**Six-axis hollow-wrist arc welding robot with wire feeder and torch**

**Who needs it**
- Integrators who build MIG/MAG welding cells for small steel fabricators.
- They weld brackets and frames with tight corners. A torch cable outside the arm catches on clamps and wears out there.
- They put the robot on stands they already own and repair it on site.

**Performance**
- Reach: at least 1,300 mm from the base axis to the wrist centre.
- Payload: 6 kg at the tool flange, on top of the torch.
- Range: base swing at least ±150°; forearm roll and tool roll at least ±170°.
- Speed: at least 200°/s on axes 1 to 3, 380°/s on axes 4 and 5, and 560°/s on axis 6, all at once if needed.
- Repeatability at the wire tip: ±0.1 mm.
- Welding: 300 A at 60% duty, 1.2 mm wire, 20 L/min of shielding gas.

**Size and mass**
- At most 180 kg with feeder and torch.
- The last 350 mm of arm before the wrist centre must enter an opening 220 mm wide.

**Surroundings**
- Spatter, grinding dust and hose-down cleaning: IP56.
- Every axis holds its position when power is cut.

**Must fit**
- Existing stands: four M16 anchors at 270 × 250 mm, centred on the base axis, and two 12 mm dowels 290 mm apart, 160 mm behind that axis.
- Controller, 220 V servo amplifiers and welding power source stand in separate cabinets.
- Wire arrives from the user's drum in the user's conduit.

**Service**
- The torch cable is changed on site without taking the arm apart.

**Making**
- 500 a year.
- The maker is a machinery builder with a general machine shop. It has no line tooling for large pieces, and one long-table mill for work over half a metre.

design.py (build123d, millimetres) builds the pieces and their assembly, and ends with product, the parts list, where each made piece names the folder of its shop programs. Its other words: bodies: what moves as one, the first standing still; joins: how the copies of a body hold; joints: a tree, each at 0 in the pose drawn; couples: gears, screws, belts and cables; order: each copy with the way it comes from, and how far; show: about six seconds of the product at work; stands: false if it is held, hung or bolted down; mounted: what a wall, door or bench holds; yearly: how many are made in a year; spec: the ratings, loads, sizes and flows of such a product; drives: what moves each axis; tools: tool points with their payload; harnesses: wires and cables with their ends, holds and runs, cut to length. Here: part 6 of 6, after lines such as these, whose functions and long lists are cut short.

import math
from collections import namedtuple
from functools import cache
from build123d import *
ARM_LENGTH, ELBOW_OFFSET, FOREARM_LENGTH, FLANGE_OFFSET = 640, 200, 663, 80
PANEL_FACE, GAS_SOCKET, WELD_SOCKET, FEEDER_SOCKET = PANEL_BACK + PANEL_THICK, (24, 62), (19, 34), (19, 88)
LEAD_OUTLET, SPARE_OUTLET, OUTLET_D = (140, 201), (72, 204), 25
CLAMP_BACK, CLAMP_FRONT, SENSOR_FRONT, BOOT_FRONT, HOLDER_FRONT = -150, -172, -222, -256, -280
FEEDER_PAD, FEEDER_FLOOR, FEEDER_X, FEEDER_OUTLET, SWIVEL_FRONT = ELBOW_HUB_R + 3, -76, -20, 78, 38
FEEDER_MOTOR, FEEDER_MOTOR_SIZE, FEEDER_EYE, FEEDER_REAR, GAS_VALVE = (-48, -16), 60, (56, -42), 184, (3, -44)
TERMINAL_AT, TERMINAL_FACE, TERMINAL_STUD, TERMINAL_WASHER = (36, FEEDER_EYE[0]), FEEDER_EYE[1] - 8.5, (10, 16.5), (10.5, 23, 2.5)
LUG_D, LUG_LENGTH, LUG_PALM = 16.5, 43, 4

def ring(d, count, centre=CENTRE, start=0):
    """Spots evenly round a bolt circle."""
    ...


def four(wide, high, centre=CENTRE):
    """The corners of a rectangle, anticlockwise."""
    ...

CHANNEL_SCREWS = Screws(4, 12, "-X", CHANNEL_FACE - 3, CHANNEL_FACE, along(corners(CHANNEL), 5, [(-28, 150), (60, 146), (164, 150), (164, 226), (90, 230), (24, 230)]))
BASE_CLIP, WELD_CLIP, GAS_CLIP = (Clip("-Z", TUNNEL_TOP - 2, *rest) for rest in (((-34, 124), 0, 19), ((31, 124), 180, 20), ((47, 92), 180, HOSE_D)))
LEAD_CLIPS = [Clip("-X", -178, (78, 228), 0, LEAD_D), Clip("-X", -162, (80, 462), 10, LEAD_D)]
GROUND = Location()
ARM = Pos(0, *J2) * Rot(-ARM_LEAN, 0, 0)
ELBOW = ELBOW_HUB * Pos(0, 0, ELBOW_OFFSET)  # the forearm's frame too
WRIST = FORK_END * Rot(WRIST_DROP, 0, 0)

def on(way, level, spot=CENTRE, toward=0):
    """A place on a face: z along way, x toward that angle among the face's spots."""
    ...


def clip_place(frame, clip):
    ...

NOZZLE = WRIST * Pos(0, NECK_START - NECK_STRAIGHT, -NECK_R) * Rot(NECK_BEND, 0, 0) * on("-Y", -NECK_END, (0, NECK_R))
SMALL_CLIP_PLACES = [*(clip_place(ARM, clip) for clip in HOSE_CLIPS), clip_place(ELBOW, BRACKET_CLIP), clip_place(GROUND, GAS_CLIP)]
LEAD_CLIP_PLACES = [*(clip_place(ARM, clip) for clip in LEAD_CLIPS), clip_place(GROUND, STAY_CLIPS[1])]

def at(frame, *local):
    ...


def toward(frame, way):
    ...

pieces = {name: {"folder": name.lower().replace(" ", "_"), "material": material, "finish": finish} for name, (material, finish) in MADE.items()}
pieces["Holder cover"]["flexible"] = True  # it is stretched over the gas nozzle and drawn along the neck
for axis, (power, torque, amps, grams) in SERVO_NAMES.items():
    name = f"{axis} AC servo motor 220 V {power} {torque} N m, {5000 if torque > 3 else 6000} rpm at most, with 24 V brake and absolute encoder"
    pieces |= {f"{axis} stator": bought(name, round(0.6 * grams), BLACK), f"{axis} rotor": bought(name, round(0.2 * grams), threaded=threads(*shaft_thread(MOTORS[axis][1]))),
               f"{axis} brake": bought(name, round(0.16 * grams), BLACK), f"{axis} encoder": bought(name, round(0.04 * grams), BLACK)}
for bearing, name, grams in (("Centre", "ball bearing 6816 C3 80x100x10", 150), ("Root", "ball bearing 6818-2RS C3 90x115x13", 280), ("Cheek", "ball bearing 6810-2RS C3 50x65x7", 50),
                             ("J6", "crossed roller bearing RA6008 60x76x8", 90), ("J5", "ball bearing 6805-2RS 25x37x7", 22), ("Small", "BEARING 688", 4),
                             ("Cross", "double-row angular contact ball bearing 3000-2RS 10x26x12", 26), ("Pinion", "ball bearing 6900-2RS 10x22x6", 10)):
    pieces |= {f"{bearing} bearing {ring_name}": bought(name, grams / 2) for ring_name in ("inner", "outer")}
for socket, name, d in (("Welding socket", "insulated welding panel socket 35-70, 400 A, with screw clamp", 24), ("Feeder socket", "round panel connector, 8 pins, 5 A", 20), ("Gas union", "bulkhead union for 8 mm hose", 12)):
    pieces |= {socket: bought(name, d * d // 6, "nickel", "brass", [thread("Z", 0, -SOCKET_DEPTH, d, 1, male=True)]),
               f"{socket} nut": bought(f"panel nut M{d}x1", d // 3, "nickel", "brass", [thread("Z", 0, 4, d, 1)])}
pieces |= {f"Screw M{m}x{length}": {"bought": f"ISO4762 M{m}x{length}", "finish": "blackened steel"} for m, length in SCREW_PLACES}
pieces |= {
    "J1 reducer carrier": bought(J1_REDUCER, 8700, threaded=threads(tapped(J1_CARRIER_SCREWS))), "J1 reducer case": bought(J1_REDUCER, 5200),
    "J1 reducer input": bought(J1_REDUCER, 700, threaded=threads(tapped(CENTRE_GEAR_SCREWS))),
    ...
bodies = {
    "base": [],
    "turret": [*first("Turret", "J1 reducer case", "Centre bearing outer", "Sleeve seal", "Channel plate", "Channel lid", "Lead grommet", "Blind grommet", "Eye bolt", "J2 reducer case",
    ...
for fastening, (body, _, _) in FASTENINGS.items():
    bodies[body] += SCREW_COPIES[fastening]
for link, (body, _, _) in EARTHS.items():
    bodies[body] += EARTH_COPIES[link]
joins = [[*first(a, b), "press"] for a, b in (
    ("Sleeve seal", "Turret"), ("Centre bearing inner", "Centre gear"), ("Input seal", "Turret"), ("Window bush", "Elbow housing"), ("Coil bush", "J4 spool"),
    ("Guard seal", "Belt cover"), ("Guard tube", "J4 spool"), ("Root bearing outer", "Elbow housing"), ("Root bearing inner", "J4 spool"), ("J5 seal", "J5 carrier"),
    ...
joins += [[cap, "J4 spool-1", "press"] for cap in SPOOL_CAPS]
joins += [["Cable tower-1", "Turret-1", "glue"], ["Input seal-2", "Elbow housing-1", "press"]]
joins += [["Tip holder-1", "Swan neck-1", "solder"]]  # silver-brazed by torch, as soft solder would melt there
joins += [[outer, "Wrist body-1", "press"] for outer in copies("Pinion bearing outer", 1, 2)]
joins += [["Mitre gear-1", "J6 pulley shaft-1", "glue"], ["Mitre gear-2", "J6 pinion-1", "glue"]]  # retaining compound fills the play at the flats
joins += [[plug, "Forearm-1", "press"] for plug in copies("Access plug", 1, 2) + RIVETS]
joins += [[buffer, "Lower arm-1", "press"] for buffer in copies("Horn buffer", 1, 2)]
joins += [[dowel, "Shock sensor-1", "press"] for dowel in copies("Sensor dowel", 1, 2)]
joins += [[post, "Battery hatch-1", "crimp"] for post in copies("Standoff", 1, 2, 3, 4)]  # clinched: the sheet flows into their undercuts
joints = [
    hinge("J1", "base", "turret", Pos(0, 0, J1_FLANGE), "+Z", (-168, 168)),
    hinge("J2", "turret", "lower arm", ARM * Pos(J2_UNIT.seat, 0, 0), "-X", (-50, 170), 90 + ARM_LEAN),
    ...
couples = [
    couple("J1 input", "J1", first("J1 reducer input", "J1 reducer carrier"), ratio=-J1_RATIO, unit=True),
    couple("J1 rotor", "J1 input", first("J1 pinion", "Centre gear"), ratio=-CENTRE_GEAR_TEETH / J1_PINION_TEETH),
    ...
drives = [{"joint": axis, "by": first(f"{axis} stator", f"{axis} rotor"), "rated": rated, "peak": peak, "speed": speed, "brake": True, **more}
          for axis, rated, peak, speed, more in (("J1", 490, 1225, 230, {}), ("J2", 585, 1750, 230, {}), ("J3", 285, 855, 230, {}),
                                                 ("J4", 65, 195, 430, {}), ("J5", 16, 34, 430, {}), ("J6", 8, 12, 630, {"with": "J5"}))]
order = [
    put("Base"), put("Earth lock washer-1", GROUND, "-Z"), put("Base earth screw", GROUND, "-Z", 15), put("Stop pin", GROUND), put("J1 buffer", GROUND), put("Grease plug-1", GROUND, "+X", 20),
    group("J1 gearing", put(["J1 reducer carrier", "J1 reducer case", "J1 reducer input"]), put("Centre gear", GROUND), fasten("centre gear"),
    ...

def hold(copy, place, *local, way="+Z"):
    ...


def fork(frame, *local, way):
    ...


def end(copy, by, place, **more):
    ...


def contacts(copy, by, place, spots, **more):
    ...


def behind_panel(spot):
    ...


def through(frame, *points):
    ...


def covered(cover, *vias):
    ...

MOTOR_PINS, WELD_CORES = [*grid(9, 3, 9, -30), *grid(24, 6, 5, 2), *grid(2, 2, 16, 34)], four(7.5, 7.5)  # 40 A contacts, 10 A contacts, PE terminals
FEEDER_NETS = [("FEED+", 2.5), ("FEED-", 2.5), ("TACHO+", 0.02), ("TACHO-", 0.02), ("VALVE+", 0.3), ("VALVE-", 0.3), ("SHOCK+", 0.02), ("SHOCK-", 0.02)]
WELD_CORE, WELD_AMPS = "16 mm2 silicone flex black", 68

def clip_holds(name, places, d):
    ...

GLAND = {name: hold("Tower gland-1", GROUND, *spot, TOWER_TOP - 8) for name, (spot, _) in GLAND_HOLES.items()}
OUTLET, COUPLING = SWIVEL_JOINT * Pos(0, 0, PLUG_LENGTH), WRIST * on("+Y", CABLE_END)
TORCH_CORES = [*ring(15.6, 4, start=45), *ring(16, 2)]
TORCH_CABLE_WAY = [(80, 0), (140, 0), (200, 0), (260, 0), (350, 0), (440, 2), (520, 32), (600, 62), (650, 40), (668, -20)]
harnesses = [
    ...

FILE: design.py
    {"name": "Welding lead", "after": "@channel plate",
     "ends": {"control": contacts("Feeder socket", "solder", behind_panel(FEEDER_SOCKET), ring(11, 8)), "current": contacts("Welding socket", "ferrule", behind_panel(WELD_SOCKET), WELD_CORES),
              "feeder": end("Wire feeder", "M17 8", ELBOW * on("+X", 18, (112, -46)), exit=toward(ELBOW, "-Z"), fitted_in_place=True),
              "terminal": contacts("Wire feeder", "ferrule", ELBOW * on("-X", TERMINAL_AT[0] - LUG_LENGTH, FEEDER_EYE), four(5.5, 5.5), drawn="Welding lug-1")},
     "holds": {**clip_holds("Weld", [clip_place(GROUND, WELD_CLIP)], WELD_CLIP.d), **clip_holds("Lead", LEAD_CLIP_PLACES, LEAD_CLIPS[0].d), "gland": GLAND["lead"],
               "box": fork(GROUND, 12, 160, 31, way="-Y"), "grommet": hold("Lead grommet-1", on("-X", CHANNEL_SCREWS.head, LEAD_OUTLET), 0, 0, 0),
               "relief": hold("Wire feeder-1", ELBOW * on("+X", -58, FEEDER_EYE), 0, 0, 0)},
     "runs": [["current", 96, "box"], ["control", 135, [14, 215, 60], "box"], ["box", 37, "weld1"], ["relief", 50, "terminal"],
              *covered("sleeve", ["weld1", 546, [8, 55, 24], [4, 14, 50], [2, 11, 110], [-5, 10, 220], "gland",
                                  355, [-20, 15, 515], [-22, 75, 535], [0, 140, 480], "lead3", 290, [0, 148, 255], [-40, 143, 208], [-84, 142, 201], "grommet"]),
              *covered("braid", ["grommet", 655, [-235, 125, 215], [-265, 60, 300], [-235, -20, 450], "lead1", 241, "lead2", 445, *through(ARM, (-185, 60, 600), (-160, 62, 740)), "relief"]),
              *covered("shrink", ["relief", 190, *through(ELBOW, (-34, 56, -66), (5, 66, -88), (36, 94, -104)), "feeder"])],
     "wires": [*([net, f"control.{k}", f"feeder.{k}", "AWG22 PTFE flex grey", amps] for k, (net, amps) in enumerate(FEEDER_NETS, 1)),
               *(["WELD", f"current.{k}", f"terminal.{k}", WELD_CORE, WELD_AMPS] for k in (1, 2, 3, 4))]},
    {"name": "Gas hose", "after": "@channel plate",
     "ends": {"gas": end("Gas union", "fitting", behind_panel(GAS_SOCKET)), "inlet": end("Wire feeder", "fitting", ELBOW * on("-Z", -62, (-22, 178)))},
     "holds": {**clip_holds("Small", SMALL_CLIP_PLACES, GAS_CLIP.d), "gland": GLAND["hose"]},
     "runs": [["gas", 210, [36, 190, 30], [38, 130, 26], "small4", 618, [50, 40, 22], [62, -5, 18], [44, -22, 18], [17, -7, 44], [16, -4, 110], [16, 5, 220], "gland",
               625, [28, 35, 535], [50, 110, 565], [5, 130, 595], [-72, 60, 580], "small1", 105, "small2",
               545, *through(ARM, (-85, 170, 440), (-45, 220, 540), (-70, 190, 650), (-85, 130, 712)), "small3", 180, *through(ELBOW, (20, 118, -108), (10, 160, -122)), "inlet"]],
     "cables": [{"kind": "red PU hose 8x5", "d": 8, "from": "gas", "to": "inlet"}]},
    # A torsion cable: the steel wire liner lies in the gas tube in its middle, and the rope-stranded copper and the sensor's two cores are laid round that.
    # Round the 4 mm liner the tube leaves 20 mm2, which passes 25 litres a minute at a loss of 0.05 bar.
    {"name": "Torch cable",
     "ends": {"feeder": contacts("Cable swivel", "mould", OUTLET, TORCH_CORES, drawn="Torch cable plug-1"), "torch": contacts("Torch cable end", "mould", COUPLING, TORCH_CORES)},
     "runs": covered("sleeve", ["feeder", 768, *through(ELBOW, *((0, -y, z) for y, z in TORCH_CABLE_WAY)), "torch"]),
     "wires": [*(["WELD", f"feeder.{k}", f"torch.{k}", WELD_CORE, WELD_AMPS] for k in (1, 2, 3, 4)),
               *([net, f"feeder.{k}", f"torch.{k}", "AWG24 PTFE flex grey", amps] for k, (net, amps) in enumerate(FEEDER_NETS[-2:], 5))],
     "cables": [{"kind": "gas hose 8x6.5 with steel spiral liner", "d": 8, "from": "feeder", "to": "torch"}]},
    {"name": "Feeder motor lead",
     "ends": {"motor": end("Feeder motor", "lead", ELBOW * on("+X", FEEDER_MOTOR[0] + FEEDER_MOTOR_SIZE / 2, (212, -21))), "feeder": end("Wire feeder", "M12 4", ELBOW * on("+X", 18, (148, -46)))},
     "runs": covered("sleeve", ["motor", 165, at(ELBOW, 80, 185, -34), "feeder"]),
     "wires": [[net, f"motor.{k + 1}", f"feeder.{k + 1}", "AWG22 PTFE grey", amps] for k, (net, amps) in enumerate(FEEDER_NETS[:4])]},
    {"name": "Gas valve lead",
     "ends": {"valve": end("Gas valve", "lead", ELBOW * on("+X", GAS_VALVE[0] + 12, (FEEDER_REAR + 18, GAS_VALVE[1]))), "feeder": end("Wire feeder", "M8 3", ELBOW * on("+X", 18, (172, -52)))},
     "runs": covered("sleeve", ["valve", 85, at(ELBOW, 64, 188, -50), "feeder"]),
     "wires": [[net, f"valve.{k + 1}", f"feeder.{k + 1}", "AWG24 PTFE grey", amps] for k, (net, amps) in enumerate(FEEDER_NETS[4:6])]},
    {"name": "Shock sensor lead",
     "ends": {"cable": end("Torch cable end", "lead", WRIST * on("+X", 12.5, (-116, 0))),
              "sensor": end("Shock sensor", "M8 3", WRIST * on("+X", 21.5, (CLAMP_FRONT - 12, 0), 90), exit=toward(WRIST, "+Y"))},
     "runs": covered("sleeve", ["cable", 80, "sensor"]),
     "wires": [[net, f"cable.{k + 1}", f"sensor.{k + 1}", "AWG26 PTFE grey", amps] for k, (net, amps) in enumerate(FEEDER_NETS[-2:])]}]

product = {
    "name": "Six-axis hollow-wrist arc welding robot",
    "yearly": 500,
    "pieces": pieces, "bodies": bodies, "joins": joins, "joints": joints, "couples": couples, "drives": drives, "order": order, "harnesses": harnesses,
    "tools": [{"on": "Tool flange-1", "at": at(WRIST, 0, -FLANGE_OFFSET, 0), "payload_kg": 6}],  # on top of the torch as drawn
    "stands": False, "mounted": ["Base-1"],
    "show": [{"move": {"J1": -40, "J2": -38, "J3": -5, "J4": 25, "J5": 35, "J6": -95}, "seconds": 1.6},
             {"move": {"J1": -10, "J2": -28, "J3": -20, "J4": 0, "J5": 40, "J6": 0}, "seconds": 1.4, "steady": True},
             {"move": {"J1": 20, "J2": -38, "J3": -5, "J4": -25, "J5": 35, "J6": 100}, "seconds": 1.4, "steady": True},
             {"move": {"J1": 35, "J2": -10, "J3": 10, "J4": -70, "J5": 70, "J6": 40}, "seconds": 1},
             {"move": {"J1": 0, "J2": 0, "J3": 0, "J4": 0, "J5": 0, "J6": 0}, "seconds": 1.1}],
    "spec": {"grams": 161000, "ip": 56, "flows": [{"of": "shielding gas", "bar": 0.5, "in": start, "out": finish, "bore": bore} for start, finish, bore in (
        (at(ELBOW, 0, FEEDER_OUTLET + 8, 0), at(OUTLET, 0, 0, -3), 6.5), (at(COUPLING, 0, 0, -3), at(NOZZLE, 0, 0, 70), 2))]},
}
